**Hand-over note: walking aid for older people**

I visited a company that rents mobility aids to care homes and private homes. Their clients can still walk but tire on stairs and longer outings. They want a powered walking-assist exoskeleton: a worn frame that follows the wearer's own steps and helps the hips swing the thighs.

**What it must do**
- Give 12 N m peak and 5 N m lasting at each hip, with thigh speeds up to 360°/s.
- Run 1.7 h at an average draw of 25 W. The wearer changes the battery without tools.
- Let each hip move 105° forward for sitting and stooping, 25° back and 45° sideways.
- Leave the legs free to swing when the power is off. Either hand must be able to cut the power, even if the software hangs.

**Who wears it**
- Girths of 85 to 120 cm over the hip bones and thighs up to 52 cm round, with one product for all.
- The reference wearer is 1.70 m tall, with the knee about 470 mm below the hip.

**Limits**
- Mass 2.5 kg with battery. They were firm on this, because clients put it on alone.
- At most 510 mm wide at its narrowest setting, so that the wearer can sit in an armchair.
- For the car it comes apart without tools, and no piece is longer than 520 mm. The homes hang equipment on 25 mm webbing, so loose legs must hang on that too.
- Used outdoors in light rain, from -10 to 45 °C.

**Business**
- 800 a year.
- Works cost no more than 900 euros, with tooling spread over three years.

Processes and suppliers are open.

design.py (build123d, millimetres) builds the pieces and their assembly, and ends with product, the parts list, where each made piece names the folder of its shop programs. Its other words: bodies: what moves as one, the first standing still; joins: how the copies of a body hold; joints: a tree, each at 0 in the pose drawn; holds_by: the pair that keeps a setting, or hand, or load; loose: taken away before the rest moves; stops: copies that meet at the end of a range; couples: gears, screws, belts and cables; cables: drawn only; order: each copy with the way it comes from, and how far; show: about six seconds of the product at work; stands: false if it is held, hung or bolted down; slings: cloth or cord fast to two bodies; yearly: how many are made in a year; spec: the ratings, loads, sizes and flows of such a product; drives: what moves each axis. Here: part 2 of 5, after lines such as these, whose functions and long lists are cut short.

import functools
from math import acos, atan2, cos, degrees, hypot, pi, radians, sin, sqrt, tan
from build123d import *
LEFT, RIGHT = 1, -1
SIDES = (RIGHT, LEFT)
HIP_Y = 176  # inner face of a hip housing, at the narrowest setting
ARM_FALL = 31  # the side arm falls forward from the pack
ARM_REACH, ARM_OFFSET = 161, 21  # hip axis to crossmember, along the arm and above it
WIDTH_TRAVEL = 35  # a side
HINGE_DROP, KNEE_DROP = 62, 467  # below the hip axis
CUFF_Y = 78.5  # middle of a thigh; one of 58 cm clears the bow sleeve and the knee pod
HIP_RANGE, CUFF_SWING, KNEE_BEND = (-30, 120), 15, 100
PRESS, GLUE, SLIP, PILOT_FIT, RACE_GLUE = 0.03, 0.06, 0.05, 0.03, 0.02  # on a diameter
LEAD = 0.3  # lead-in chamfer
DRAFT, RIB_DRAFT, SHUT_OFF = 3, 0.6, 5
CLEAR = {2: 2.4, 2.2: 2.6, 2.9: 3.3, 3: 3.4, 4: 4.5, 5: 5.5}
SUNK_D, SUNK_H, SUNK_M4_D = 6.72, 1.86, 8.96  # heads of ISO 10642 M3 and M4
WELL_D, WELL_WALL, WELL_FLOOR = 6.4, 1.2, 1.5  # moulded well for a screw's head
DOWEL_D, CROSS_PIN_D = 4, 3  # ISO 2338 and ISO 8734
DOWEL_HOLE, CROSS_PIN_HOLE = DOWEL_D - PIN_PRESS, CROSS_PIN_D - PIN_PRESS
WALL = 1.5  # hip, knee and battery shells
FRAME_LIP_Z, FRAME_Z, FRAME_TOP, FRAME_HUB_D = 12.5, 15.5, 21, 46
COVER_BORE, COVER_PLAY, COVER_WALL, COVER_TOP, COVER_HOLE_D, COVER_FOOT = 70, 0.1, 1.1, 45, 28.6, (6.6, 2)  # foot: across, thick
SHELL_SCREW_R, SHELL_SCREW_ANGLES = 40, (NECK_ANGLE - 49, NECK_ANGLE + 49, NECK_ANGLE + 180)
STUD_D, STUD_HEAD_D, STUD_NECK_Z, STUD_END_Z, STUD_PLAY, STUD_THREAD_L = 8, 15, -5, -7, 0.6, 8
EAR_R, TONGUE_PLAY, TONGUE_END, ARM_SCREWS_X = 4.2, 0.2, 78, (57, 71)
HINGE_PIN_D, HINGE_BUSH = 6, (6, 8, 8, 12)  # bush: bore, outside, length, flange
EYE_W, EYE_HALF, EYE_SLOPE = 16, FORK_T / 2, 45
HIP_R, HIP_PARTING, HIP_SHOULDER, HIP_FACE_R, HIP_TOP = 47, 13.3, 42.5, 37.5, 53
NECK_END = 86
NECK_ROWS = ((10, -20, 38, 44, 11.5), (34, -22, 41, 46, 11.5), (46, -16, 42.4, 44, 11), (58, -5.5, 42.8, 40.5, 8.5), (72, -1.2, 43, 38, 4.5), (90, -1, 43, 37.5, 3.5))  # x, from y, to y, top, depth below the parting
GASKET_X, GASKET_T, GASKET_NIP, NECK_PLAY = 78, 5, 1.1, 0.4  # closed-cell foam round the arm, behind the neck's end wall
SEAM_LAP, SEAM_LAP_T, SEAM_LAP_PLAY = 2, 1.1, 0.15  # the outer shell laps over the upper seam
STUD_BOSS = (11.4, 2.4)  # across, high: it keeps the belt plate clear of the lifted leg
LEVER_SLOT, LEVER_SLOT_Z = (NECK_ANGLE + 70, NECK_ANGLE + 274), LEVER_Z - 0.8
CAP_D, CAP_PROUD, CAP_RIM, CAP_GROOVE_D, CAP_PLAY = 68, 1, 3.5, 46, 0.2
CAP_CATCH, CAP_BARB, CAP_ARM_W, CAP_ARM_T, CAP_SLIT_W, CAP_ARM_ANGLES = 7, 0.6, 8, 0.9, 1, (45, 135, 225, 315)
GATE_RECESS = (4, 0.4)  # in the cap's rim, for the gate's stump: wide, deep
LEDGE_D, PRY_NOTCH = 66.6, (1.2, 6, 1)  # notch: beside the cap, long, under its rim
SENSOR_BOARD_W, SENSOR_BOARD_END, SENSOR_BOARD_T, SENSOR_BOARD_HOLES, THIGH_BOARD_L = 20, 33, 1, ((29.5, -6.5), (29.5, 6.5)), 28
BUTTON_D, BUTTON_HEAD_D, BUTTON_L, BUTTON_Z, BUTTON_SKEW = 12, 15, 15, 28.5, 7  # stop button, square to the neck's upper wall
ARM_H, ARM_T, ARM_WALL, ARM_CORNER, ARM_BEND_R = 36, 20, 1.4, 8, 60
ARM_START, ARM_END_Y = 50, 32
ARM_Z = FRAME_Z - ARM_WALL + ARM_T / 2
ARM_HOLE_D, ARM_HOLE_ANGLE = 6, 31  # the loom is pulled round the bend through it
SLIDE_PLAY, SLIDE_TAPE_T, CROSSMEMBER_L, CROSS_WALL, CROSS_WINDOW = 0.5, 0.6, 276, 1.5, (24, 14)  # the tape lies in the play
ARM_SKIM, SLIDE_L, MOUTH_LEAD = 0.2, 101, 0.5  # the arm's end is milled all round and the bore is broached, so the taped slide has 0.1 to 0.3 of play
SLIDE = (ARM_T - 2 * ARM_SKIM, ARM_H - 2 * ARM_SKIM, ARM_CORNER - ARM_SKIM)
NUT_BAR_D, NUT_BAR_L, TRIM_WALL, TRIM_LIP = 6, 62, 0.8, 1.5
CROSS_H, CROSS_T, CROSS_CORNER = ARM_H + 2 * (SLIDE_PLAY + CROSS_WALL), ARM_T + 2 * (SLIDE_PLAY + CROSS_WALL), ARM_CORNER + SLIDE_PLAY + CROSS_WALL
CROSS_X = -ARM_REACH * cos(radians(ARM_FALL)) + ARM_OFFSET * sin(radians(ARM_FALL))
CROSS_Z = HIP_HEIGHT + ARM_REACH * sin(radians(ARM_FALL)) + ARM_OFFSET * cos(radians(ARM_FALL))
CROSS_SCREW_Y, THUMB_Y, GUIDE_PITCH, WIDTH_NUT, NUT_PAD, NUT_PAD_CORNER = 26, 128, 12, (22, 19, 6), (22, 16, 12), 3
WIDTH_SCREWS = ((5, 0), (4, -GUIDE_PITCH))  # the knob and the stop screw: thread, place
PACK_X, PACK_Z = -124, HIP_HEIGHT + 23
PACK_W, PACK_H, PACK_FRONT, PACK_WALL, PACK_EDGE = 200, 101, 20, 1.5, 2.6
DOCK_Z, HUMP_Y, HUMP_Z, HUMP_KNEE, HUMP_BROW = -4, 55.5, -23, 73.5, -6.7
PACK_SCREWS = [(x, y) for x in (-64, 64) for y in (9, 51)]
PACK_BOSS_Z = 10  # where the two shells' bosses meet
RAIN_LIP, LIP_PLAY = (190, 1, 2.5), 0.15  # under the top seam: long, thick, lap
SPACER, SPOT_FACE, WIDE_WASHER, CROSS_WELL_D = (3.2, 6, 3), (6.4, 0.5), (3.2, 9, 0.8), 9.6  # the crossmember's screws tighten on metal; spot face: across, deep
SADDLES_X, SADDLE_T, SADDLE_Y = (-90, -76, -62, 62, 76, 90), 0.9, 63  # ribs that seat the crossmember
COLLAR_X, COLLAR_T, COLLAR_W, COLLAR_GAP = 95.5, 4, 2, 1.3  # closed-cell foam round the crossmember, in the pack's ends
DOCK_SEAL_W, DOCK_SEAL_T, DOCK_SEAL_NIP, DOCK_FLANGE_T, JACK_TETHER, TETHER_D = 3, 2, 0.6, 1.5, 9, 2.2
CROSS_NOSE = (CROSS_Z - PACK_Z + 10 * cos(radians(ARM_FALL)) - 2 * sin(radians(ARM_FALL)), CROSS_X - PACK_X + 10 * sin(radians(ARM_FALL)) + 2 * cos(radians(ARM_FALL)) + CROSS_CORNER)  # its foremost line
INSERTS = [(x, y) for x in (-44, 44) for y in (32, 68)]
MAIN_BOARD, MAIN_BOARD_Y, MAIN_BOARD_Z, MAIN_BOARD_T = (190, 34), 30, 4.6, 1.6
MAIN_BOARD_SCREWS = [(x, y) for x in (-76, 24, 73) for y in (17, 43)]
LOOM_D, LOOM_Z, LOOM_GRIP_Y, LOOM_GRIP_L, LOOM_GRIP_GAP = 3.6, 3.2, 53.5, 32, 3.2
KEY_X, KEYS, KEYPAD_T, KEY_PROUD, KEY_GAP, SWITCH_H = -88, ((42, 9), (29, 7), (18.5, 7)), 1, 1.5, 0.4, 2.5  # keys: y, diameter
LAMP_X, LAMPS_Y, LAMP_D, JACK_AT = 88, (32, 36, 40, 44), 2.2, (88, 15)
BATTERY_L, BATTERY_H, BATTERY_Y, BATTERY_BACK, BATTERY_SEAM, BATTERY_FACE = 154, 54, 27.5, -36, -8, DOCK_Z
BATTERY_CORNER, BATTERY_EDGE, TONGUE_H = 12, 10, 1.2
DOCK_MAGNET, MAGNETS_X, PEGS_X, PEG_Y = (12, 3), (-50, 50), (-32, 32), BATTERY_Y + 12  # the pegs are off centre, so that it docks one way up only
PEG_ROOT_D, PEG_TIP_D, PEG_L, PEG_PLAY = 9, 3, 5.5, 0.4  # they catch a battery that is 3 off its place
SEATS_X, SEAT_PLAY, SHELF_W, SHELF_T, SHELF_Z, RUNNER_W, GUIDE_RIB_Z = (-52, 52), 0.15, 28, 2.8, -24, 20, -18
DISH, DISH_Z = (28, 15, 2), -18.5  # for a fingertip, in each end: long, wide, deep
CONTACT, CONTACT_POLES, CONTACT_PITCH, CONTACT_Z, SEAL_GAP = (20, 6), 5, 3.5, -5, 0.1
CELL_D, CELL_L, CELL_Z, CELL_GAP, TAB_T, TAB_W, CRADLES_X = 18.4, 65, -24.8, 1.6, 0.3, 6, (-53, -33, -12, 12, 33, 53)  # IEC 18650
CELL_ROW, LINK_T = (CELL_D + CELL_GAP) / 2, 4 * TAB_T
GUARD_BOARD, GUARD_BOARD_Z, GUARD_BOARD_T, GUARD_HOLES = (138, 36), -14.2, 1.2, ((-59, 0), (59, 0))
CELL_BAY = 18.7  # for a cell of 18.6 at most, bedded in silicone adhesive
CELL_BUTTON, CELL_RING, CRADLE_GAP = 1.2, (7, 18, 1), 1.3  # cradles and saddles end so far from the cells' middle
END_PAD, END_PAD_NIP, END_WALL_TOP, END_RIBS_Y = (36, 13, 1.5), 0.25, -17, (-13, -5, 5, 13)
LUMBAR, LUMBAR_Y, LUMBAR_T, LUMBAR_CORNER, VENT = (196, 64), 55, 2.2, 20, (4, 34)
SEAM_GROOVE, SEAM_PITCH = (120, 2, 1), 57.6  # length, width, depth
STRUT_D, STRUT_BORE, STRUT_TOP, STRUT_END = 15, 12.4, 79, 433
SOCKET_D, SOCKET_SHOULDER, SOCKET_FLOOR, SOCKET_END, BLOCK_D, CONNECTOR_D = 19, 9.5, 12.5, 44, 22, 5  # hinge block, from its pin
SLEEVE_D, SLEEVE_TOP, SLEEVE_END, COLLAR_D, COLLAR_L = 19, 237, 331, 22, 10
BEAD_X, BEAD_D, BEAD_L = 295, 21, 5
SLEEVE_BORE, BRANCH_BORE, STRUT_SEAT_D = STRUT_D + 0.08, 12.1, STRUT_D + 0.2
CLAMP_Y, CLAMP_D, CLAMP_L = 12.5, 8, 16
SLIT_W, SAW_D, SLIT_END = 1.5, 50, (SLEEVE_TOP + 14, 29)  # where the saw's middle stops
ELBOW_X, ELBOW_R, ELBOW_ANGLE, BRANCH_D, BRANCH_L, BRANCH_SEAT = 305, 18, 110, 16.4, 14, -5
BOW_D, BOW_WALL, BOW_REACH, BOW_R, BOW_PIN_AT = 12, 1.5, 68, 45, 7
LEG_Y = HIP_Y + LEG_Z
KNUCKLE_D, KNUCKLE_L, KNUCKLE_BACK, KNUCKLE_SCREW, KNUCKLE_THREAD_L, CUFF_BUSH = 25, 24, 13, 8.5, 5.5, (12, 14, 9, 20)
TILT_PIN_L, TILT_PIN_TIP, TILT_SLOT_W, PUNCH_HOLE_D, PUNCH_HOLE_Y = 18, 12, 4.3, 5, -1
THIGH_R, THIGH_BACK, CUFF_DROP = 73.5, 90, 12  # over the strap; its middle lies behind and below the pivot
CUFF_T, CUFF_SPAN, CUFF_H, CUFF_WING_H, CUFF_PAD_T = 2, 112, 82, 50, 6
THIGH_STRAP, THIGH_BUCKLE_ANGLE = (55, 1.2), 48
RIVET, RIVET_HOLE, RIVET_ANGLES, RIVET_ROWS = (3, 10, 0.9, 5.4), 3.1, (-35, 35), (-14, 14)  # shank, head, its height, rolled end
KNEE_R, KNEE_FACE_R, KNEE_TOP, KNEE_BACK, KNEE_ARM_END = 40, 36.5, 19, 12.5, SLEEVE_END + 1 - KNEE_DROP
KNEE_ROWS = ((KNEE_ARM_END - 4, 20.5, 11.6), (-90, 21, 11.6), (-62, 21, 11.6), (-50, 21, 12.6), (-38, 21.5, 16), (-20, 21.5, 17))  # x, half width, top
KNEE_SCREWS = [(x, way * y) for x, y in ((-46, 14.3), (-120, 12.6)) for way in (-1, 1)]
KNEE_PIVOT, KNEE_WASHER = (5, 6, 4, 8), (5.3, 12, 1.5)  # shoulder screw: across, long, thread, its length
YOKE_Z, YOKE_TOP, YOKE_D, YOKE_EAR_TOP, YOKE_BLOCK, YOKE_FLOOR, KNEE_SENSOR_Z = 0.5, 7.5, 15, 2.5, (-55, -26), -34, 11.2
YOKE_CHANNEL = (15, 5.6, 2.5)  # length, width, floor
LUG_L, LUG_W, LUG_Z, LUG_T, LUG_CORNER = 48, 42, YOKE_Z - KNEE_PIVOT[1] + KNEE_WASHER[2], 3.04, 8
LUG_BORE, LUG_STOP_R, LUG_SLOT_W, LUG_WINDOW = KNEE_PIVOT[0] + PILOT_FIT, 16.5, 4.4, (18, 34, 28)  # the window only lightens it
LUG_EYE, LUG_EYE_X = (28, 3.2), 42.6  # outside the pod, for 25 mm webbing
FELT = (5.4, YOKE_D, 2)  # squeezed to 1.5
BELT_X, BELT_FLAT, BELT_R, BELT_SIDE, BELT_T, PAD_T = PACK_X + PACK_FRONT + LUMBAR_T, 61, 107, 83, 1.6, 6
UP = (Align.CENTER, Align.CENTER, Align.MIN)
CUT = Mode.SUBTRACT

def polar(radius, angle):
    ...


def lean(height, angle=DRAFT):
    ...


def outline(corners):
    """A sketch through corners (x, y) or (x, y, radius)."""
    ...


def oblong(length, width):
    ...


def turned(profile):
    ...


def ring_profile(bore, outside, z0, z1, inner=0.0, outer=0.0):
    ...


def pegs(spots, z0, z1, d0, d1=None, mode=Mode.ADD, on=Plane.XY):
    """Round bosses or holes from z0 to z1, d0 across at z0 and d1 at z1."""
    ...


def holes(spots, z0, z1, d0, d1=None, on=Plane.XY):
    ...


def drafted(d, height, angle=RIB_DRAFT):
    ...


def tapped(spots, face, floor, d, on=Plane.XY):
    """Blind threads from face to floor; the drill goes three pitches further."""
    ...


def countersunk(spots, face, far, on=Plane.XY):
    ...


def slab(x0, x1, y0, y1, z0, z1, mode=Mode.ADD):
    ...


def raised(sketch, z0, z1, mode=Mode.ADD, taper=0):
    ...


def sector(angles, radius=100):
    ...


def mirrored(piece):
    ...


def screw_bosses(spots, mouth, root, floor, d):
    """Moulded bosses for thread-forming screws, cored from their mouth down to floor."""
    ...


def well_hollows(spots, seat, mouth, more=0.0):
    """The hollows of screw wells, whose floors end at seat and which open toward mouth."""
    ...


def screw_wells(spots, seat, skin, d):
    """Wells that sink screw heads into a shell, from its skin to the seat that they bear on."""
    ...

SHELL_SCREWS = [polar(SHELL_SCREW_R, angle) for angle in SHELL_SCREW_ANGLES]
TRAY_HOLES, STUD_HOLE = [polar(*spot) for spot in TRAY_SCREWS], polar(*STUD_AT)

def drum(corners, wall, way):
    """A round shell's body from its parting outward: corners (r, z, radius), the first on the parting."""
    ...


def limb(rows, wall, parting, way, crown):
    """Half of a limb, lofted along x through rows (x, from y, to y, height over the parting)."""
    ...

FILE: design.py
def beyond(x, parting, way):
    """What lies past the drafted end of a limb at x."""
    out = 1 if x > 0 else -1
    with BuildPart() as block:
        with BuildSketch(Plane.XZ):
            Polygon((x + out * lean(10), parting - 10 * way), (x - out * lean(50), parting + 50 * way), (x + 30 * out, parting + 50 * way), (x + 30 * out, parting - 10 * way), align=None)
        extrude(amount=60, both=True)
    return block.part


@functools.cache
def hip_outer_skin(wall=0.0):
    with BuildPart() as skin:
        add(drum([(HIP_R, HIP_PARTING), (HIP_R - lean(HIP_SHOULDER - HIP_PARTING), HIP_SHOULDER, 12), (HIP_FACE_R, HIP_TOP, 2.5)], wall, 1))
        add(limb([(x, y0, y1, top - HIP_PARTING) for x, y0, y1, top, _ in NECK_ROWS], wall, HIP_PARTING, 1, ARM_CORNER + 1))
        add(beyond(NECK_END - wall, HIP_PARTING, 1), mode=CUT)
        pegs([(0, 0)], HIP_TOP - wall, HIP_TOP + CAP_PROUD - wall, CAP_D - wall, CAP_D - wall - CAP_PROUD)  # the disc is one with the shell, so no joint lies over the drive board
    return skin.part


@functools.cache
def hip_inner_skin(wall=0.0):
    with BuildPart() as skin:
        add(drum([(HIP_R, HIP_PARTING), (HIP_R - lean(HIP_PARTING), 0, 5)], wall, -1))
        add(limb([(x, y0, y1, depth) for x, y0, y1, _, depth in NECK_ROWS], wall, HIP_PARTING, -1, ARM_CORNER))
        add(beyond(NECK_END - wall, HIP_PARTING, -1), mode=CUT)
    return skin.part


def rim_slot(angles, floor, parting, radius):
    """A slot down from a shell's rim; its ends lean, so that the mould's halves shut on a slope."""
    wider = degrees(lean(parting + 1 - floor, SHUT_OFF) / radius)
    with BuildPart() as slot:
        raised(sector((angles[0] - wider, angles[1] + wider), 1.2 * radius), parting + 1, floor, taper=SHUT_OFF)
    return slot.part


def pry_notch(top):
    """A blade goes down it, and under the cap's rim."""
    beside, length, under = PRY_NOTCH
    with BuildPart() as notch:
        raised(Pos(CAP_D / 2 + CAP_PLAY + beside - 2, 0) * oblong(4, length), top + CAP_PROUD - CAP_RIM - under, top + 1, taper=-SHUT_OFF)
    return notch.part


def cap_seat(top):
    """The collar and ledge round a shell's opening, with gaps for the cap's snap arms."""
    mouth, under, ledge = CAP_D + 2 * CAP_PLAY, top + CAP_PROUD - CAP_CATCH + 0.1, top + CAP_PROUD - CAP_RIM
    pegs([(0, 0)], under, top - WALL / 2, mouth + 2 * WELL_WALL, drafted(mouth + 2 * WELL_WALL, top - under, 1))
    raised(Pos(mouth / 2 + PRY_NOTCH[0], 0) * oblong(2 * WELL_WALL, PRY_NOTCH[1] + 2 * WELL_WALL), under, top - WALL / 2, taper=-DRAFT)  # behind the notch
    holes([(0, 0)], ledge, top + 1, mouth, drafted(mouth, top + 1 - ledge, 1))
    holes([(0, 0)], under, ledge, drafted(LEDGE_D, ledge - under), LEDGE_D)
    with BuildSketch() as gaps:
        with Locations(*[Rot(0, 0, angle) * Pos(CAP_D / 2, 0) for angle in CAP_ARM_ANGLES]):
            Rectangle(6, CAP_ARM_W + 1)
        Circle(mouth / 2, mode=Mode.INTERSECT)
    raised(gaps.sketch, under, ledge, CUT)
    add(pry_notch(top), mode=CUT)


def button_seat(side=LEFT):
    """On the neck's upper wall, under the hanging hand; z points out."""
    x, _, y, *_ = NECK_ROWS[1]
    out = Vector(-tan(radians(BUTTON_SKEW)), side, tan(radians(DRAFT)))
    return Plane(origin=(x, side * (y - lean(BUTTON_Z - HIP_PARTING)), BUTTON_Z), x_dir=out.cross(Vector(0, 0, 1)), z_dir=out)


def disc_groove(face):
    r = CAP_GROOVE_D / 2
    return turned([(r - 0.7, face), (r - 0.4, face - 0.3), (r + 0.4, face - 0.3), (r + 0.7, face)])


def arm_notch(reach=8):
    """In the neck's end wall, which comes down over the side arm."""
    half, top = ARM_H / 2 + NECK_PLAY, ARM_Z + ARM_T / 2 + NECK_PLAY
    side = [(half + lean(top - HIP_PARTING), HIP_PARTING - 1), (half, top, ARM_CORNER + NECK_PLAY)]
    with BuildPart() as notch:
        extrude(Plane.YZ.offset(NECK_END - 4) * Pos(ARM_OFFSET, 0) * outline(side + [(-y, *rest) for y, *rest in side[::-1]]), reach, dir=(1, 0, 0))
    return notch.part


def seam_lap():
    """It leads rain over the seam on the housing's upper side; what gets in below drains by the lever's slot."""
    rim = hip_outer_skin().faces().filter_by(Plane.XY).sort_by(Axis.Z)[0]
    with BuildPart() as lap:
        for high, inner in ((-SEAM_LAP, SEAM_LAP_PLAY), (SEAM_LAP_T, -WALL / 2)):
            extrude(Pos(0, SEAM_LAP_PLAY + SEAM_LAP_T) * rim, abs(high), dir=(0, 0, high))
            extrude(Pos(0, inner) * rim, abs(high), dir=(0, 0, high), mode=CUT)
        slab(0, NECK_END - WALL, ARM_OFFSET + ARM_H / 3, 2 * HIP_R, 0, HIP_TOP, Mode.INTERSECT)
    return lap.part


def neck_gasket_outline():
    _, y0, y1, top, depth = (sum(pair) / 2 for pair in zip(*NECK_ROWS[-2:]))
    inset, slope = WALL - GASKET_NIP, lean(top - HIP_PARTING)
    foot, crown = HIP_PARTING - depth + inset, ARM_CORNER + 1 - inset
    with BuildSketch() as plan:
        add(outline([(y0 + inset, foot, 2.5), (y1 - inset, foot, 2.5), (y1 - inset - slope, top - inset, crown), (y0 + inset + slope, top - inset, crown)]))
        with Locations((ARM_OFFSET, ARM_Z)):
            RectangleRounded(ARM_H, ARM_T, ARM_CORNER, mode=CUT)
    return Pos(-ARM_OFFSET, 0) * plan.sketch


def make_neck_gasket():
    with BuildPart() as gasket:
        extrude(neck_gasket_outline(), GASKET_T)
    return gasket.part


@functools.cache
def hip_outer_moulding():
    mouth = FRAME_TOP + COVER_FOOT[1]
    with BuildPart() as ribs:
        screw_bosses(SHELL_SCREWS, mouth, HIP_TOP, mouth + 17, 2.9)
        for angle in SHELL_SCREW_ANGLES:
            with Locations(Rot(0, 0, angle)):
                add(extrude(Plane.YZ.offset(SHELL_SCREW_R + 2) * outline([(-0.5, mouth + 1), (0.5, mouth + 1), (0.85, HIP_TOP), (-0.85, HIP_TOP)]), 6, dir=(1, 0, 0), mode=Mode.PRIVATE))
        add(hip_outer_skin(WALL / 2), mode=Mode.INTERSECT)
    with BuildPart() as shell:
        add(hip_outer_skin())
        add(hip_outer_skin(WALL), mode=CUT)
        add(ribs.part)
        add(seam_lap())
        add(arm_notch(), mode=CUT)
        add(disc_groove(HIP_TOP + CAP_PROUD), mode=CUT)
    return shell.part


@functools.cache
def make_left_hip_outer_shell():
    with BuildPart() as shell:
        add(hip_outer_moulding())
        holes([(0, 0)], -2 * WALL, WALL, BUTTON_D + 0.2, on=button_seat())
    return shell.part


def make_right_hip_outer_shell():
    return mirrored(make_left_hip_outer_shell())


@functools.cache
def make_left_hip_inner_shell():
    with BuildPart() as wells:
        pegs(TRAY_HOLES, FRAME_Z, 0, WELL_D + 2 * WELL_WALL, drafted(WELL_D + 2 * WELL_WALL, FRAME_Z, 1))
        add(hip_inner_skin(WALL / 2), mode=Mode.INTERSECT)
    with BuildPart() as shell:
        add(hip_inner_skin())
        add(hip_inner_skin(WALL), mode=CUT)
        add(rim_slot(LEVER_SLOT, LEVER_SLOT_Z, HIP_PARTING, HIP_R), mode=CUT)
        add(wells.part)
        pegs(TRAY_HOLES, FRAME_Z, HIP_PARTING, WELL_D + 2 * WELL_WALL, drafted(WELL_D + 2 * WELL_WALL, FRAME_Z - HIP_PARTING, 1))
        add(well_hollows(TRAY_HOLES, FRAME_Z, -1), mode=CUT)
        holes(TRAY_HOLES, 0, FRAME_Z, CLEAR[3])
        pegs([STUD_HOLE], -STUD_BOSS[1], WALL / 2, STUD_BOSS[0], drafted(STUD_BOSS[0], STUD_BOSS[1], DRAFT))  # the belt plate runs between it and the stud's head
        holes([STUD_HOLE], -STUD_BOSS[1], WALL, STUD_D + STUD_PLAY)
    return shell.part


def make_right_hip_inner_shell():
    return mirrored(make_left_hip_inner_shell())


def cap_slits():
    """They free each snap arm up to the cap's face."""
    beside = degrees((CAP_ARM_W + CAP_SLIT_W) / CAP_D)
    with BuildSketch() as plan:
        with Locations(*[Rot(0, 0, angle + way * beside) * Pos(CAP_D / 2, 0) for angle in CAP_ARM_ANGLES for way in (-1, 1)]):
            Rectangle(4, CAP_SLIT_W)
    with BuildPart() as slits:
        raised(plan.sketch, -WALL, -CAP_CATCH - 3, taper=-DRAFT)
    return slits.part


def make_disc_cap():
    r, inner = CAP_D / 2, CAP_D / 2 - CAP_ARM_T
    with BuildPart() as cap:
        revolve(Plane.XZ * outline([(0, 0), (r - lean(CAP_RIM, 1), 0, 1.5), (r, -CAP_RIM), (inner, -CAP_RIM), (inner - lean(CAP_RIM, 1), -WALL, 0.5), (0, -WALL)]), Axis.Z)
        add(disc_groove(0), mode=CUT)
        arm = outline([(inner, -CAP_RIM), (r, -CAP_RIM), (r + 0.05, 0.2 - CAP_CATCH), (r + CAP_BARB, -CAP_CATCH - 0.3), (r + CAP_BARB, -CAP_CATCH - 0.6), (r - 0.1, -CAP_CATCH - 1.7), (inner + 0.1, -CAP_CATCH - 1.7)])  # the barb's back slopes, so that the cap can be prised off
        span = degrees((CAP_ARM_W + CAP_SLIT_W) / r)
        for angle in CAP_ARM_ANGLES:
            revolve(Rot(0, 0, angle - span / 2) * (Plane.XZ * arm), Axis.Z, span)
        add(cap_slits(), mode=CUT)
        wide, deep = GATE_RECESS
        raised(Pos(inner, 0) * oblong(2 * deep, wide + 2 * CAP_ARM_T), -CAP_RIM, -WALL, taper=-DRAFT)
        raised(Pos(r, 0) * oblong(2 * deep, wide), -CAP_RIM, 0, CUT, taper=-DRAFT)
    return cap.part


# ---- Side arms and crossmember
ARM_BEND_X, ARM_BEND_Z, ARM_END_Z = ARM_REACH - ARM_BEND_R, ARM_Z - ARM_BEND_R, ARM_END_Y - HIP_Y
ARM_HOLE = Plane(origin=(ARM_BEND_X, 0, ARM_BEND_Z), x_dir=(0, 1, 0), z_dir=(sin(radians(ARM_HOLE_ANGLE)), 0, cos(radians(ARM_HOLE_ANGLE))))
NUT_BAR_HOLES = [(k * CROSS_SCREW_Y, 0) for k in (-1, 0, 1)]  # the middle screw keeps the bar in place while the pack is off
CROSS_NOSE_PLANE = Plane(origin=(-2, 10, 0), x_dir=(0, 0, 1), z_dir=(-cos(radians(ARM_FALL)), sin(radians(ARM_FALL)), 0))


def arm_slot():
    """Its ends stop the width slide."""
    (knob, _), (stop, place) = WIDTH_SCREWS
    start, end = place - WIDTH_TRAVEL - (stop + 0.1) / 2, (knob + 0.1) / 2
    with BuildSketch(Plane.YZ.offset(ARM_REACH)) as slot:
        with Locations((0, THUMB_Y - HIP_Y + (start + end) / 2)):
            SlotOverall(end - start, CLEAR[knob], rotation=90)
    return slot.sketch


def make_side_arm():
    with BuildPart() as arm:
        with BuildLine(Plane.XZ):
            FilletPolyline((ARM_START, ARM_Z), (ARM_REACH, ARM_Z), (ARM_REACH, ARM_END_Z), radius=ARM_BEND_R)
        with BuildSketch(Plane.YZ.offset(ARM_START)):
            with Locations((0, ARM_Z)):
                RectangleRounded(ARM_H, ARM_T, ARM_CORNER)
                RectangleRounded(ARM_H - 2 * ARM_WALL, ARM_T - 2 * ARM_WALL, ARM_CORNER - ARM_WALL, mode=CUT)
        sweep()
        holes([(x, 0) for x in ARM_SCREWS_X], ARM_Z - ARM_T, ARM_Z, CLEAR[4])
        holes([(0, 0)], ARM_BEND_R, ARM_BEND_R + ARM_T, ARM_HOLE_D, on=ARM_HOLE)
        extrude(arm_slot(), -ARM_T, mode=CUT)
        with BuildSketch(Plane.XY.offset(ARM_END_Z)):
            with Locations((ARM_REACH, 0)):
                Rectangle(2 * ARM_T, 2 * ARM_H)
                RectangleRounded(*SLIDE, mode=CUT)
        extrude(amount=SLIDE_L, mode=CUT)
    return arm.part


def make_crossmember():
    with BuildPart() as tube:
        with BuildSketch():
            RectangleRounded(CROSS_T, CROSS_H, CROSS_CORNER)
            RectangleRounded(CROSS_T - 2 * CROSS_WALL, CROSS_H - 2 * CROSS_WALL, CROSS_CORNER - CROSS_WALL, mode=CUT)
        extrude(amount=CROSSMEMBER_L / 2, both=True)
        chamfer([edge for end in tube.faces().filter_by(Plane.XY) for edge in end.inner_wires()[0].edges()], MOUTH_LEAD)
        chamfer([edge for end in tube.faces().filter_by(Plane.XY) for edge in end.outer_wire().edges()], LEAD)
        with BuildSketch(Plane.YZ):  # both looms leave here
            SlotOverall(*CROSS_WINDOW, rotation=90)
        extrude(amount=-CROSS_T, mode=CUT)
        for d, place in WIDTH_SCREWS:
            holes([(0, side * (THUMB_Y + place)) for side in SIDES], -CROSS_T, 0, d + 0.2, on=Plane.YZ)
        holes(NUT_BAR_HOLES, 0, CROSS_T, CLEAR[3], on=CROSS_NOSE_PLANE)
        holes(NUT_BAR_HOLES[::2], CROSS_CORNER - SPOT_FACE[1], CROSS_T, SPOT_FACE[0], on=CROSS_NOSE_PLANE)
    return tube.part


def make_width_nut():
    with BuildPart() as nut:
        Box(*WIDTH_NUT, align=UP)
        for d, place in WIDTH_SCREWS:
            holes([(GUIDE_PITCH / 2 + place, 0)], 0, WIDTH_NUT[2], d)
    return nut.part


def make_nut_pad():
    """It presses the width nut on the slot, where it stays while the arm is slid in and the screws are started."""
    with BuildPart() as pad:
        with BuildSketch():
            RectangleRounded(*NUT_PAD[:2], NUT_PAD_CORNER)
        extrude(amount=NUT_PAD[2])
    return pad.part


def make_nut_bar():
    """It lies in the crossmember's front corner, and gives the pack's screws their thread."""
    with BuildPart() as bar:
        pegs([(0, 0)], -NUT_BAR_L / 2, NUT_BAR_L / 2, NUT_BAR_D, on=Plane.YZ)
        holes(NUT_BAR_HOLES, -NUT_BAR_D, NUT_BAR_D, 3)
    return bar.part


# ---- Leg
HINGE_BLOCK = [(0, -EYE_HALF), (BLOCK_D / 2, -EYE_HALF), (BLOCK_D / 2, SOCKET_FLOOR), (SOCKET_D / 2, SOCKET_FLOOR + 6), (SOCKET_D / 2, SOCKET_END, 0.6), (STRUT_SEAT_D / 2, SOCKET_END, LEAD),
               (STRUT_SEAT_D / 2, STRUT_TOP - HINGE_DROP), (STRUT_BORE / 2, STRUT_TOP - HINGE_DROP), (STRUT_BORE / 2, SOCKET_FLOOR - 1.5), (0, SOCKET_FLOOR - 1.5)]
BLOCK_CABLE_Z = SOCKET_FLOOR + 1.6
EYE_NOSE = EYE_HALF * tan(radians(EYE_SLOPE / 2))  # half of the flat between the eye's slopes
BRANCH = Plane(origin=(ELBOW_X + ELBOW_R * sin(radians(ELBOW_ANGLE)), ELBOW_R * (1 - cos(radians(ELBOW_ANGLE))), 0), x_dir=(0, 0, 1), z_dir=(*polar(1, ELBOW_ANGLE), 0))
PIVOT = BRANCH.origin + BRANCH.z_dir * BOW_REACH  # the cuff's axis, below and ahead of the hip
BOW_SPAN = LEG_Y - CUFF_Y
BOW_END = BOW_SPAN + KNUCKLE_L / 2 + 2
CLAMP_X = SLEEVE_TOP + COLLAR_L / 2
TILT_PIN_ANGLES = (ELBOW_ANGLE - 90 - CUFF_SWING, ELBOW_ANGLE - 90 + CUFF_SWING)
TILT_SLOT = (CUFF_BUSH[1] / 2 * tan(radians(TILT_PIN_ANGLES[0])) - DOWEL_D / 2 - 0.05, (TILT_PIN_TIP - DOWEL_D / 10) * sin(radians(TILT_PIN_ANGLES[1])) + DOWEL_D / 2 * cos(radians(TILT_PIN_ANGLES[1])) + 0.05)
KNUCKLE_HOLES = [(-KNUCKLE_SCREW, 0), (KNUCKLE_SCREW, 0)]
KNEE_SENSOR_HOLES = [(-x, y) for x, y in SENSOR_BOARD_HOLES]
LUG_SLOT_Z = LUG_Z - 0.7
LUG_SLOT_ANGLES = (180 - KNEE_BEND + 0.5, 179.5)
KNEE_SLOT = (-37, KNEE_BEND + 37)


def make_hinge_block():
    """About the abduction pin, which lies along y; z runs down the leg."""
    with BuildPart() as block:
        add(turned(HINGE_BLOCK))
        with BuildSketch(Plane.XY.offset(-EYE_HALF)):
            Rectangle(2 * BLOCK_D, 2 * BLOCK_D)
            Rectangle(BLOCK_D + 2, EYE_W, mode=CUT)
        extrude(amount=EYE_HALF + SOCKET_SHOULDER, mode=CUT)
        for way in (-1, 1):
            corner = outline([(way * EYE_NOSE, -EYE_HALF), (way * BLOCK_D, -EYE_HALF), (way * BLOCK_D, lean(BLOCK_D - EYE_NOSE, EYE_SLOPE) - EYE_HALF)])
            extrude(Plane.XZ * corner, EYE_W / 2, both=True, mode=CUT)
        holes([(0, 0)], -BLOCK_D, BLOCK_D, HINGE_BUSH[1], on=Plane.XZ)
        holes([(0, BLOCK_CABLE_Z)], -BLOCK_D, 0, CONNECTOR_D + 0.1, on=Plane.XZ)
    return block.part


def bow_sleeve_casting():
    with BuildPart() as sleeve:
        pegs([(0, 0)], SLEEVE_TOP, SLEEVE_END, SLEEVE_D, on=Plane.YZ)
        pegs([(0, 0)], SLEEVE_TOP, SLEEVE_TOP + COLLAR_L, COLLAR_D, on=Plane.YZ)
        pegs([(0, 0)], BEAD_X, BEAD_X + BEAD_L, BEAD_D, on=Plane.YZ)
        with BuildSketch() as lug:
            with Locations((CLAMP_X, CLAMP_Y / 2)):
                SlotCenterToCenter(CLAMP_Y, CLAMP_D, rotation=90)
        extrude(amount=CLAMP_L / 2, both=True)
        with BuildSketch(Plane.YZ.offset(ELBOW_X)):
            Circle(BRANCH_D / 2)
        revolve(axis=Axis((ELBOW_X, ELBOW_R, 0), (0, 0, 1)), revolution_arc=ELBOW_ANGLE)
        pegs([(0, 0)], 0, BRANCH_L, BRANCH_D, on=BRANCH)
    return sleeve.part


def make_bow_sleeve():
    with BuildPart() as sleeve:
        add(bow_sleeve_casting())
        holes([(0, 0)], SLEEVE_TOP, SLEEVE_END, SLEEVE_BORE, on=Plane.YZ)
        holes([(0, 0)], BRANCH_SEAT, BRANCH_L, BRANCH_BORE, on=BRANCH)
        holes([tuple(BRANCH.origin + BRANCH.z_dir * BOW_PIN_AT)[:2]], -BRANCH_D, BRANCH_D, CROSS_PIN_D)
        with BuildSketch():
            with Locations((SLIT_END[0] - SAW_D / 2, SLIT_END[1])):
                SlotCenterToCenter(SAW_D, SAW_D)
        extrude(amount=SLIT_W / 2, both=True, mode=CUT)
        holes([(CLAMP_X, CLAMP_Y)], 0, CLAMP_L, CLEAR[4])
        holes([(CLAMP_X, CLAMP_Y)], -CLAMP_L, 0, 4)
    return sleeve.part


def make_bow():
    """Starts along z in the sleeve's branch and turns toward the thigh, along x."""
    with BuildPart() as bow:
        with BuildLine(Plane.XZ):
            FilletPolyline((0, BRANCH_SEAT), (0, BOW_REACH), (BOW_END, BOW_REACH), radius=BOW_R)
        with BuildSketch(Plane.XY.offset(BRANCH_SEAT)):
            Circle(BOW_D / 2)
            Circle(BOW_D / 2 - BOW_WALL, mode=CUT)
        sweep()
        holes([(0, BOW_PIN_AT)], -BOW_D, BOW_D, CROSS_PIN_HOLE, on=Plane.YZ)
        holes([(BOW_SPAN, 0)], BOW_REACH - BOW_D, BOW_REACH + BOW_D, DOWEL_HOLE)
    return bow.part


def knuckle_outline():
    with BuildSketch() as section:
        Circle(KNUCKLE_D / 2)
        half = [(-KNUCKLE_BACK, KNUCKLE_D / 2, 1), (0, KNUCKLE_D / 2)]
        add(outline(half + [(x, -y, *r) for x, y, *r in half[::-1]]))
    return section.sketch


def tilt_slot():
    """The bow's cross pin stops at its ends."""
    with BuildSketch(Plane.YZ.offset(2)) as slot:
        with Locations((sum(TILT_SLOT) / 2, 0)):
            SlotOverall(TILT_SLOT[1] - TILT_SLOT[0], TILT_SLOT_W)
    return slot.sketch


def make_cuff_knuckle():
    """The cuff's pieces lie about its pivot: x forward, y up the thigh, z along the pivot."""
    with BuildPart() as knuckle:
        extrude(knuckle_outline(), KNUCKLE_L / 2, both=True)
        holes([(0, 0)], -KNUCKLE_L, KNUCKLE_L, CUFF_BUSH[1])
        extrude(tilt_slot(), KNUCKLE_D, mode=CUT)
        tapped(KNUCKLE_HOLES, -KNUCKLE_BACK, -KNUCKLE_BACK + KNUCKLE_THREAD_L, 3, on=Plane.YZ)
        holes([(PUNCH_HOLE_Y, 0)], -KNUCKLE_BACK, 0, PUNCH_HOLE_D, on=Plane.YZ)  # for driving the tilt pin out
    return knuckle.part


def round_thigh(inner, outer):
    """The front half of a tube about the thigh."""
    with BuildPart() as tube:
        with BuildSketch(Plane.XZ):
            with Locations((-THIGH_BACK, 0)):
                Circle(outer)
                if inner:
                    Circle(inner, mode=CUT)
                Rectangle(2 * outer, 3 * outer, align=(Align.MAX, Align.CENTER), mode=CUT)
        extrude(amount=CUFF_H, both=True)
    return tube.part


def cuff_outline(more=0.0, span=CUFF_SPAN):
    """Seen from the front: x up the thigh, y across it."""
    half = [(CUFF_H / 2 + more, span / 4, 24), (CUFF_WING_H / 2 + more, span / 2, 10)]
    side = half + [(-x, y, r) for x, y, r in half[::-1]]
    return outline([(x - CUFF_DROP, y, r) for x, y, r in side + [(x, -y, r) for x, y, r in side[::-1]]])


def cuff_moulding():
    inner = THIGH_R + 0.05
    with BuildPart() as shell:
        add(round_thigh(inner, inner + CUFF_T))
        extrude(Plane.YZ * cuff_outline(), THIGH_BACK, both=True, mode=Mode.INTERSECT)
        with BuildSketch(Plane.YZ.offset(-KNUCKLE_BACK)):  # seat of the knuckle
            RectangleRounded(KNUCKLE_D + 3, KNUCKLE_L, 3)
        extrude(amount=-3, taper=-10)
        add(round_thigh(0, inner), mode=CUT)
        countersunk(KNUCKLE_HOLES, inner - THIGH_BACK, -KNUCKLE_BACK, on=Plane.YZ)
        holes(KNUCKLE_HOLES, inner - THIGH_BACK - 1, inner - THIGH_BACK, SUNK_D, on=Plane.YZ)
    return shell.part


RIVET_PLANES = [Plane(Pos(-THIGH_BACK, row - CUFF_DROP, 0) * Rot(0, 90 + angle, 0)) for angle in RIVET_ANGLES for row in RIVET_ROWS]  # z runs out from the thigh's axis


def make_cuff_shell():
    with BuildPart() as shell:
        add(cuff_moulding())
        for plane in RIVET_PLANES:
            holes([(0, 0)], THIGH_R - 1, THIGH_R + CUFF_T + 1, RIVET_HOLE, on=plane)
    return shell.part


CUFF_PAD_R, CUFF_PAD_OUTLINE = THIGH_R - THIGH_STRAP[1] - 0.05, dict(more=3, span=200)  # as it is thrown from the thigh's axis on the pivot's plane


def make_cuff_pad():
    far = Plane.YZ * cuff_outline(**CUFF_PAD_OUTLINE)
    near = far.transform_geometry(Matrix([[1, 0, 0, -0.9 * THIGH_BACK], [0, 1, 0, 0], [0, 0, 0.1, 0], [0, 0, 0, 1]]))
    with BuildPart() as pad:
        loft([near.face(), far.transform_geometry(Matrix()).face()], ruled=True)
        add(round_thigh(CUFF_PAD_R - CUFF_PAD_T, CUFF_PAD_R), mode=Mode.INTERSECT)
    return pad.part

# ---- Knee pod
def yoke_block(x0=YOKE_BLOCK[0], x1=YOKE_BLOCK[1]):
    return outline([(x0, -SOCKET_D / 2), (x1, -SOCKET_D / 2), (x1, SOCKET_D / 2), (x0, SOCKET_D / 2)])


def yoke_outline(ears):
    x = KNEE_SCREWS[0][0]
    with BuildSketch() as plan:
        Circle(YOKE_D / 2)
        add(yoke_block())
        Polygon((YOKE_BLOCK[1], -SOCKET_D / 2), (0, -YOKE_D / 2), (0, YOKE_D / 2), (YOKE_BLOCK[1], SOCKET_D / 2), align=None)
        if ears:
            with Locations((x, 0)):
                SlotCenterToCenter(2 * KNEE_SCREWS[1][1], 7, rotation=90)
            fillet(plan.vertices().filter_by(lambda v: abs(v.Y) < SOCKET_D / 2 + 0.01 and abs(v.X - x) < 4), 3.5)
    return plan.sketch


def yoke_channel():
    """The cable rises through it from the strut to the board."""
    with BuildSketch() as channel:
        with Locations((YOKE_FLOOR + YOKE_CHANNEL[0] / 2 - 3, 0)):
            SlotOverall(*YOKE_CHANNEL[:2])
    return channel.sketch


def make_knee_yoke():
    half, (x0, x1), channel = SOCKET_D / 2, YOKE_BLOCK, yoke_channel()
    with BuildPart() as yoke:
        raised(yoke_outline(True), YOKE_Z, YOKE_EAR_TOP)
        raised(yoke_outline(False), YOKE_EAR_TOP, YOKE_TOP)
        raised(yoke_block(), -half, half)
        raised(yoke_block(YOKE_FLOOR + 1), half, KNEE_SENSOR_Z)  # seat of the sensor board
        holes(KNEE_SCREWS[:2], YOKE_Z, YOKE_EAR_TOP, CLEAR[2.9])
        holes([(0, 0)], YOKE_Z, YOKE_TOP, KNEE_PIVOT[2])
        holes([(-LUG_STOP_R, 0)], YOKE_Z, YOKE_TOP, DOWEL_HOLE)
        holes([(0, 0)], x0, YOKE_FLOOR, STRUT_SEAT_D, on=Plane.YZ)
        raised(channel, YOKE_CHANNEL[2], KNEE_SENSOR_Z, CUT)
        tapped(KNEE_SENSOR_HOLES, KNEE_SENSOR_Z, KNEE_SENSOR_Z - 5, 2)
    return yoke.part


def knee_lug_outline():
    with BuildSketch() as plan:
        Circle(LUG_W / 2)
        add(outline([(0, -LUG_W / 2), (LUG_L, -LUG_W / 2, LUG_CORNER), (LUG_L, LUG_W / 2, LUG_CORNER), (0, LUG_W / 2)]))
        with Locations(((LUG_WINDOW[0] + LUG_WINDOW[1]) / 2, 0)):
            RectangleRounded(LUG_WINDOW[1] - LUG_WINDOW[0], LUG_WINDOW[2], 5, mode=CUT)
        with Locations((LUG_EYE_X, 0)):
            SlotOverall(*LUG_EYE, rotation=90, mode=CUT)
        SlotArc(Edge.make_circle(LUG_STOP_R, start_angle=LUG_SLOT_ANGLES[0], end_angle=LUG_SLOT_ANGLES[1]), LUG_SLOT_W, mode=CUT)  # stops at straight and at full bend
    return plan.sketch


def make_knee_lug():
    """The eye by which an unpinned leg is hung up or strapped to the pack. It is turned by hand, stays where it is put, and carries nothing in walking."""
    with BuildPart() as lug:
        extrude(knee_lug_outline(), LUG_T / 2, both=True)
        holes([(0, 0)], -LUG_T, LUG_T, LUG_BORE)
    return lug.part


def make_knee_felt():
    return turned(ring_profile(FELT[0], FELT[1], 0, FELT[2]))


@functools.cache
def knee_skin(way, wall=0.0):
    """The outer (1) or inner (-1) half of the pod."""
    corners = [(KNEE_R, 0), (KNEE_R - lean(KNEE_TOP - 6), KNEE_TOP - 6, 6), (KNEE_FACE_R, KNEE_TOP, 2)] if way > 0 else [(KNEE_R, 0), (KNEE_R - lean(KNEE_BACK), -KNEE_BACK, 5)]
    with BuildPart() as skin:
        add(drum(corners, wall, way))
        add(limb([(x, -half, half, top if way > 0 else KNEE_ROWS[0][2]) for x, half, top in KNEE_ROWS], wall, 0, way, 7))
        add(beyond(KNEE_ARM_END + wall, 0, way), mode=CUT)
    return skin.part


def strut_notch():
    with BuildPart() as notch:
        pegs([(0, 0)], KNEE_ARM_END - 2, KNEE_ARM_END + 5, STRUT_D + 0.3, on=Plane.YZ)
    return notch.part


def make_knee_outer_shell():
    with BuildPart() as bosses:
        screw_bosses(KNEE_SCREWS[:2], YOKE_EAR_TOP, KNEE_TOP, 12, 2.9)
        screw_bosses(KNEE_SCREWS[2:], YOKE_Z, KNEE_TOP, 10.2, 2.9)
        add(knee_skin(1, WALL / 2), mode=Mode.INTERSECT)
    with BuildPart() as shell:
        add(knee_skin(1))
        add(knee_skin(1, WALL), mode=CUT)
        add(bosses.part)
        cap_seat(KNEE_TOP)
        add(strut_notch(), mode=CUT)
    return shell.part


@functools.cache
def make_left_knee_inner_shell():
    with BuildPart() as wells:
        pegs(KNEE_SCREWS, YOKE_Z, -KNEE_BACK, WELL_D + 2 * WELL_WALL, drafted(WELL_D + 2 * WELL_WALL, KNEE_BACK, 1))
        add(knee_skin(-1, WALL / 2), mode=Mode.INTERSECT)
    with BuildPart() as shell:
        add(knee_skin(-1))
        add(knee_skin(-1, WALL), mode=CUT)
        add(rim_slot(KNEE_SLOT, LUG_SLOT_Z, 0, KNEE_R), mode=CUT)
        add(wells.part)
        add(well_hollows(KNEE_SCREWS, YOKE_Z, -KNEE_BACK), mode=CUT)
        holes(KNEE_SCREWS, -KNEE_BACK, YOKE_Z, CLEAR[2.9])
        add(strut_notch(), mode=CUT)
    return shell.part


def make_right_knee_inner_shell():
    return mirrored(make_left_knee_inner_shell())


# ---- Pack
CROSS_SCREWS = [(way * CROSS_SCREW_Y, CROSS_NOSE[0]) for way in (-1, 1)]
MAGNET_SPOTS, PEG_SPOTS = [(x, BATTERY_Y) for x in MAGNETS_X], [(x, PEG_Y) for x in PEGS_X]
DOCK_INSIDE = DOCK_Z + PACK_WALL
CROSS_AT = Pos(CROSS_Z - PACK_Z, CROSS_X - PACK_X) * Rot(0, 0, ARM_FALL)  # the crossmember's section, seen from the pack's end
SPACER_Z = CROSS_NOSE[1] - SPOT_FACE[1]
SPACER_TOP = SPACER_Z + SPACER[2]
KEYPAD_FEET = [(KEY_X + way * 5.2, (upper[0] + lower[0]) / 2) for upper, lower in zip(KEYS, KEYS[1:]) for way in (-1, 1)]
LAMP_SPOTS = [(LAMP_X, y) for y in LAMPS_Y]


@functools.cache
def pack_skin(way, wall=0.0):
    """The front (1) or rear (-1) half of the pack."""
    if way > 0:
        corners = [(-lean(4), -4), (lean(PACK_FRONT), PACK_FRONT, 5), (PACK_H - lean(PACK_FRONT), PACK_FRONT, 7), (PACK_H + lean(4), -4)]
    else:
        corners = [(-lean(4), 4), (lean(DOCK_Z), DOCK_Z, 3.4), (HUMP_Y, DOCK_Z, 0.6), (HUMP_Y + lean(HUMP_Z - DOCK_Z), HUMP_Z, 11), (HUMP_KNEE, HUMP_Z, 12), (PACK_H - lean(HUMP_BROW), HUMP_BROW, 10), (PACK_H + lean(4), 4)]
    with BuildSketch() as side:
        add(outline(corners))
        if wall:
            offset(amount=-wall)
    half, start = PACK_W / 2 - wall, -way * bool(wall)
    with BuildPart() as skin:
        extrude(Plane.YZ * side.sketch, PACK_W, both=True)
        with BuildSketch(Plane.XZ):
            Polygon((-half - lean(start), start), (half + lean(start), start), (half - lean(40), 40 * way), (lean(40) - half, 40 * way), align=None)
        extrude(amount=2 * PACK_H, both=True, mode=Mode.INTERSECT)
        ends = skin.faces().filter_by(lambda face: abs(face.center().X) > half - 3)
        fillet(ends.edges().filter_by(lambda edge: abs(edge.center().Z - start) > 0.01), PACK_EDGE - wall)
    return skin.part


def collar_outline(width):
    """Round the crossmember, and widest on the parting, so that both shells close on it."""
    r, (y, z, _) = CROSS_CORNER + width, (CROSS_AT * Pos(CROSS_CORNER - CROSS_H / 2, CROSS_T / 2 - CROSS_CORNER)).position
    with BuildSketch() as plan:
        with Locations(CROSS_AT):
            RectangleRounded(CROSS_H + 2 * width, CROSS_T + 2 * width, r)
        with Locations((y, z)):
            Polygon((0, 0), polar(r, 90 + ARM_FALL), (-r - lean(z), -z), (-r, 0), align=None)
    return plan.sketch


def collar_seats():
    seat = collar_outline(COLLAR_GAP)
    with BuildPart() as seats:
        for way in (-1, 1):
            extrude(Plane.YZ.offset(way * COLLAR_X) * seat, PACK_W / 2, dir=(way, 0, 0))
    return seats.part


def saddles(way):
    """The ribs of the front (1) or rear (-1) shell, and the front one's bosses: they lie on the crossmember with their whole face."""
    tip, root, low = (RAIN_LIP[2] + LEAD, PACK_FRONT, SADDLE_Y) if way > 0 else (HUMP_BROW - 1, HUMP_Z, HUMP_Y)
    with BuildPart() as ribs:
        for x in SADDLES_X:
            raised(Pos(x, (low + PACK_H) / 2) * oblong(SADDLE_T, PACK_H - low), tip, root, taper=-RIB_DRAFT)
        if way > 0:
            pegs(CROSS_SCREWS, PACK_BOSS_Z, root, CROSS_WELL_D + 2 * WELL_WALL, drafted(CROSS_WELL_D + 2 * WELL_WALL, root - PACK_BOSS_Z, 1))
        add(pack_skin(way, PACK_WALL / 2), mode=Mode.INTERSECT)
        with BuildSketch(Plane.YZ):
            with Locations(CROSS_AT):
                RectangleRounded(CROSS_H, CROSS_T, CROSS_CORNER)
        extrude(amount=PACK_W, both=True, mode=CUT)
    return ribs.part


def pockets(spots, face, way, d, depth):
    """Blind pockets in an outer face, each in a boss."""
    pegs(spots, face + way * WALL / 2, face + way * (depth + WELL_WALL), drafted(d + 2 * WELL_WALL, depth, 1), d + 2 * WELL_WALL)
    holes(spots, face, face + way * depth, drafted(d, depth), d)


def contact_window(z0, z1):
    slab(-CONTACT[0] / 2 - 0.4, CONTACT[0] / 2 + 0.4, BATTERY_Y - CONTACT[1] / 2 - 0.4, BATTERY_Y + CONTACT[1] / 2 + 0.4, z0, z1, CUT)


def loom_grip(root, tip):
    """One of the two ribs that grip the looms when the pack is closed."""
    with BuildSketch() as rib:
        with Locations((0, LOOM_GRIP_Y)):
            Rectangle(LOOM_GRIP_L, 1.1)
            with GridLocations(LOOM_GRIP_L, 1, 2, 1), Locations((0, -1.5)):
                Rectangle(1.1, 6)
    raised(rib.sketch, root, tip, taper=RIB_DRAFT)


def battery_seat():
    """Shelves under the battery and ribs over it: it comes straight out, and a knock from above or below can't tip it off."""
    floor, roof = (BATTERY_Y + way * (BATTERY_H / 2 + SEAT_PLAY) for way in (-1, 1))
    for x in SEATS_X:
        raised(Pos(x, floor - SHELF_T / 2) * oblong(SHELF_W, SHELF_T), 0, SHELF_Z, taper=RIB_DRAFT)
        raised(Pos(x, floor + 1.5) * oblong(SHELF_W, 5), 0, DOCK_Z, taper=RIB_DRAFT)
        for way in (-1, 1):
            raised(Pos(x + way * RUNNER_W / 3, roof + 3) * oblong(WELL_WALL, 6), DOCK_Z, GUIDE_RIB_Z, taper=RIB_DRAFT)


def rain_lip():
    """It laps under the front shell's edge, and leads water to the pack's ends."""
    length, thick, lap = RAIN_LIP
    top = PACK_H - PACK_WALL - LIP_PLAY
    section = [(top - thick - lean(lap), lap), (top - lean(lap), lap), (top, 0), (top + 1, 0), (top + 1, HUMP_BROW), (top - thick - lean(lap) - lean(lap - HUMP_BROW, 1), HUMP_BROW)]
    with BuildPart() as lip:
        extrude(Plane.YZ * outline(section), length / 2, both=True)
        raised(Pos(0, top) * oblong(length, 10), HUMP_BROW, lap, Mode.INTERSECT, DRAFT)
        with BuildPart(mode=Mode.INTERSECT):
            add(pack_skin(-1, PACK_WALL / 2))
            slab(-length / 2, length / 2, top - 5, top, 0, lap)
    return lip.part


def make_pack_front_shell():
    with BuildPart() as shell:
        add(pack_skin(1))
        add(pack_skin(1, PACK_WALL), mode=CUT)
        add(collar_seats(), mode=CUT)
        add(saddles(1))
        screw_wells(PACK_SCREWS, PACK_BOSS_Z, PACK_FRONT, 2.9)
        holes(CROSS_SCREWS, SPACER_TOP, PACK_FRONT, CROSS_WELL_D, drafted(CROSS_WELL_D, PACK_FRONT - SPACER_TOP, 1))
        holes(CROSS_SCREWS, SPACER_Z - 1, SPACER_TOP, SPACER[1] + SLIP)
        loom_grip(PACK_FRONT - PACK_WALL, LOOM_Z + LOOM_GRIP_GAP / 2)
        pegs(INSERTS, PACK_FRONT - 6, PACK_FRONT - 1, 7.6, drafted(7.6, 5))
        holes(INSERTS, PACK_FRONT - 6, PACK_FRONT, 4)  # heat-set inserts M3
    return shell.part


def make_pack_rear_shell():
    with BuildPart() as shell:
        add(pack_skin(-1))
        battery_seat()
        add(pack_skin(-1, PACK_WALL), mode=CUT)
        add(collar_seats(), mode=CUT)
        add(saddles(-1))
        add(rain_lip())
        screw_bosses(PACK_SCREWS, PACK_BOSS_Z, DOCK_INSIDE - 0.5, DOCK_INSIDE, 2.9)
        screw_bosses(MAIN_BOARD_SCREWS, MAIN_BOARD_Z, DOCK_INSIDE - 0.5, DOCK_INSIDE, 2.2)
        pockets(MAGNET_SPOTS, DOCK_Z, 1, DOCK_MAGNET[0] + 0.1, DOCK_MAGNET[1])
        pegs(PEG_SPOTS, DOCK_Z, DOCK_Z - PEG_L, PEG_ROOT_D, PEG_TIP_D)
        holes(PEG_SPOTS, DOCK_INSIDE, DOCK_INSIDE - PEG_L, PEG_ROOT_D - PACK_WALL, PEG_TIP_D - PACK_WALL)
        contact_window(DOCK_Z, DOCK_INSIDE)
        loom_grip(DOCK_INSIDE, LOOM_Z - LOOM_GRIP_GAP / 2)
        for y, d in KEYS:
            holes([(KEY_X, y)], DOCK_Z, DOCK_INSIDE, d + 0.5)
        holes(LAMP_SPOTS, DOCK_Z, DOCK_INSIDE, LAMP_D + 0.2)
        holes([JACK_AT], DOCK_Z, DOCK_INSIDE, 8.2)
        holes([(JACK_AT[0], JACK_AT[1] - JACK_TETHER)], DOCK_Z, DOCK_INSIDE, TETHER_D)
    return shell.part


def pack_collar_outline():
    with BuildSketch() as plan:
        add(collar_outline(COLLAR_W))
        with Locations(CROSS_AT):
            RectangleRounded(CROSS_H, CROSS_T, CROSS_CORNER, mode=CUT)
    return plan.sketch


def make_pack_gasket():
    with BuildPart() as gasket:
        extrude(pack_collar_outline(), COLLAR_T)
    return gasket.part


def dock_gasket_outline():
    with BuildSketch() as plan:
        RectangleRounded(*[size + 2 * DOCK_SEAL_W for size in CONTACT], DOCK_SEAL_W)
        RectangleRounded(*[size + 2 * LEAD for size in CONTACT], 1, mode=CUT)
    return plan.sketch


def make_dock_gasket():
    """Stuck behind the contact window; the main board's screws draw the contact block's flange against it."""
    with BuildPart() as gasket:
        extrude(dock_gasket_outline(), DOCK_SEAL_T)
    return gasket.part


def make_keypad():
    top = DOCK_INSIDE + KEYPAD_T
    with BuildPart() as pad:
        with BuildSketch(Plane.XY.offset(DOCK_INSIDE)):
            with Locations((KEY_X, MAIN_BOARD_Y + 1)):
                RectangleRounded(14, 36, 3)
        extrude(amount=KEYPAD_T)
        for y, d in KEYS:
            pegs([(KEY_X, y)], DOCK_INSIDE, DOCK_Z - KEY_PROUD, d, d - 0.4)
            pegs([(KEY_X, y)], top, MAIN_BOARD_Z - SWITCH_H - KEY_GAP, 3.4, 3)
        pegs(KEYPAD_FEET, top, MAIN_BOARD_Z, 2.4, 2)  # the board holds it in the shell
        fillet(pad.edges().group_by(Axis.Z)[0], 0.8)
    return pad.part


def make_light_guide():
    with BuildPart() as guide:
        with BuildSketch(Plane.XY.offset(DOCK_INSIDE)):
            with Locations((LAMP_X, sum(LAMPS_Y) / len(LAMPS_Y))):
                RectangleRounded(7, 19, 2)
        extrude(amount=1.5)
        pegs(LAMP_SPOTS, DOCK_INSIDE, DOCK_Z, LAMP_D, LAMP_D - 0.1)
        pegs(LAMP_SPOTS, DOCK_INSIDE + 1.5, MAIN_BOARD_Z - 1.5, LAMP_D + 0.2, LAMP_D)
    return guide.part


def lumbar_curve(near, far):
    """A wall that follows the belt's back, from near to far behind it."""
    centre = PACK_FRONT + LUMBAR_T + BELT_R
    with BuildPart() as wall:
        with BuildSketch(Plane.XZ):
            with Locations((0, centre)):
                SlotCenterToCenter(2 * BELT_FLAT, 2 * (BELT_R + far))
                SlotCenterToCenter(2 * BELT_FLAT, 2 * (BELT_R + near), mode=CUT)
                Rectangle(400, 400, align=(Align.CENTER, Align.MIN), mode=CUT)
        extrude(amount=2 * PACK_H, both=True)
    return wall.part


def make_lumbar_plate():
    with BuildPart() as plate:
        add(lumbar_curve(0, LUMBAR_T))
        with BuildSketch():
            with Locations((0, LUMBAR_Y)):
                RectangleRounded(*LUMBAR, LUMBAR_CORNER)
                with GridLocations(10, 1, 7, 1), Locations((0, -4)):
                    SlotOverall(VENT[1], VENT[0], rotation=90, mode=CUT)
                with Locations(*[(way * x, 0) for way in (-1, 1) for x in (74, 84)]):
                    SlotOverall(VENT[1], VENT[0], rotation=90, mode=CUT)
        extrude(amount=60, mode=Mode.INTERSECT)
        countersunk(INSERTS, PACK_FRONT + LUMBAR_T, PACK_FRONT)
        with BuildSketch(Plane.XY.offset(PACK_FRONT)):  # thin enough here for the needle
            with Locations((0, LUMBAR_Y)), GridLocations(1, SEAM_PITCH, 1, 2):
                SlotOverall(*SEAM_GROOVE[:2])
        extrude(amount=SEAM_GROOVE[2], mode=CUT)
    return plate.part


# ---- Battery
CELL_SPOTS = [(way * (CELL_L + LINK_T) / 2, BATTERY_Y + row * CELL_ROW) for row in (-1, 1) for way in (-1, 1)]
TAB_END_X = CELL_L + (LINK_T + TAB_T) / 2
TAB_SPOTS, LINK_SPOTS = ([(x, BATTERY_Y + row * CELL_ROW) for row in (-1, 1)] for x in (-TAB_END_X, 0))
CELL_AXES = [(BATTERY_Y + row * CELL_ROW, CELL_Z) for row in (-1, 1)]
END_PAD_X = TAB_END_X + TAB_T / 2
END_WALL_X = END_PAD_X + END_PAD[2] - END_PAD_NIP + lean(CELL_Z - END_WALL_TOP, RIB_DRAFT)
TAB_TIP = GUARD_BOARD_Z + GUARD_BOARD_T + 1
DISH_X = BATTERY_L / 2 - lean(DISH_Z - BATTERY_SEAM) - DISH[2]


@functools.cache
def battery_skin(way, wall=0.0):
    """The lid (1) or the case (-1)."""
    start, end, edge = BATTERY_SEAM - way * bool(wall), (BATTERY_FACE if way > 0 else BATTERY_BACK) - way * wall, 2.4 if way > 0 else BATTERY_EDGE
    inset = wall - lean(start - BATTERY_SEAM)
    with BuildPart() as skin:
        with BuildSketch(Plane.XY.offset(start)):
            with Locations((0, BATTERY_Y)):
                RectangleRounded(BATTERY_L - 2 * inset, BATTERY_H - 2 * inset, BATTERY_CORNER - inset)
        extrude(amount=end - start, taper=DRAFT)
        fillet(skin.edges().group_by(Axis.Z)[-1 if way > 0 else 0], edge - wall)
    return skin.part


def finger_dish(way, reach=4):
    """A fingertip in it peels the battery off its magnets."""
    length, width, _ = DISH
    with BuildPart() as dish:
        with BuildSketch(Plane.YZ.offset(way * DISH_X)):
            with Locations((BATTERY_Y, DISH_Z)):
                SlotOverall(length, width)
        extrude(amount=way * reach, taper=-DRAFT)
    return dish.part


def make_battery_case():
    with BuildPart() as cradles:
        for x in CRADLES_X:
            with BuildSketch(Plane.XZ.offset(-BATTERY_Y)):
                Polygon((x - 0.65, BATTERY_BACK), (x + 0.65, BATTERY_BACK), (x + 0.55, CELL_Z - CRADLE_GAP), (x - 0.55, CELL_Z - CRADLE_GAP), align=None)
            extrude(amount=BATTERY_H / 2, both=True)
        holes(CELL_AXES, -BATTERY_L, BATTERY_L, CELL_BAY, on=Plane.YZ)
        for way in (-1, 1):  # the dishes' floors
            raised(Pos(way * (DISH_X - WELL_WALL + 3), BATTERY_Y) * oblong(6, DISH[0] + 2 * WELL_WALL), DISH_Z + DISH[1] / 2 + WELL_WALL, BATTERY_BACK, taper=-RIB_DRAFT)
        for way in (-1, 1):  # ribbed walls stop the cells endwise
            raised(Pos(way * (END_WALL_X + WELL_WALL / 2), BATTERY_Y) * oblong(WELL_WALL, BATTERY_H), END_WALL_TOP, BATTERY_BACK, taper=-RIB_DRAFT)
            for y in END_RIBS_Y:
                raised(Pos(way * (END_WALL_X + DISH_X) / 2, BATTERY_Y + y) * oblong(DISH_X - END_WALL_X - WELL_WALL, WELL_WALL), END_WALL_TOP, BATTERY_BACK, taper=-RIB_DRAFT)
        add(battery_skin(-1, WALL / 2), mode=Mode.INTERSECT)
    with BuildPart() as case:
        add(battery_skin(-1))
        for x in SEATS_X:  # runners, with little draft
            raised(Pos(x, BATTERY_Y) * oblong(RUNNER_W, BATTERY_H), BATTERY_SEAM, SHELF_Z, taper=RIB_DRAFT)
        add(battery_skin(-1, WALL), mode=CUT)
        add(cradles.part)
        for way in (-1, 1):
            add(finger_dish(way), mode=CUT)
    return case.part


def make_battery_lid():
    inset, floor = WALL + 0.15, BATTERY_FACE - PEG_L - PEG_PLAY
    with BuildPart() as lid:
        add(battery_skin(1))
        with BuildSketch(Plane.XY.offset(BATTERY_SEAM - TONGUE_H)):  # the tongue that sets it in the case
            with Locations((0, BATTERY_Y)):
                RectangleRounded(BATTERY_L - 2 * inset, BATTERY_H - 2 * inset, BATTERY_CORNER - inset)
        extrude(amount=TONGUE_H)
        with BuildSketch(Plane.XY.offset(BATTERY_SEAM - TONGUE_H)):
            with Locations((0, BATTERY_Y)):
                RectangleRounded(BATTERY_L - 2 * inset - 2, BATTERY_H - 2 * inset - 2, BATTERY_CORNER - inset - 1)
        extrude(amount=BATTERY_FACE - WALL - BATTERY_SEAM + TONGUE_H, taper=1, mode=CUT)
        pockets(MAGNET_SPOTS, BATTERY_FACE, -1, DOCK_MAGNET[0] + 0.1, DOCK_MAGNET[1])
        pegs(PEG_SPOTS, BATTERY_FACE - WALL, floor - WELL_WALL, PEG_ROOT_D + PEG_PLAY + WELL_WALL, PEG_TIP_D + PEG_PLAY + WELL_WALL)
        holes(PEG_SPOTS, BATTERY_FACE, floor, PEG_ROOT_D + PEG_PLAY, PEG_TIP_D)
        block = lambda more: Pos(0, BATTERY_Y) * oblong(CONTACT[0] + 2 * more, CONTACT[1] + 2 * more)
        raised(block(WELL_WALL + 2 * SEAL_GAP), BATTERY_FACE - WALL, BATTERY_SEAM)  # a collar, which is sealed to the contact block
        raised(block(SEAL_GAP), BATTERY_FACE, BATTERY_SEAM, CUT, -DRAFT)
    return lid.part
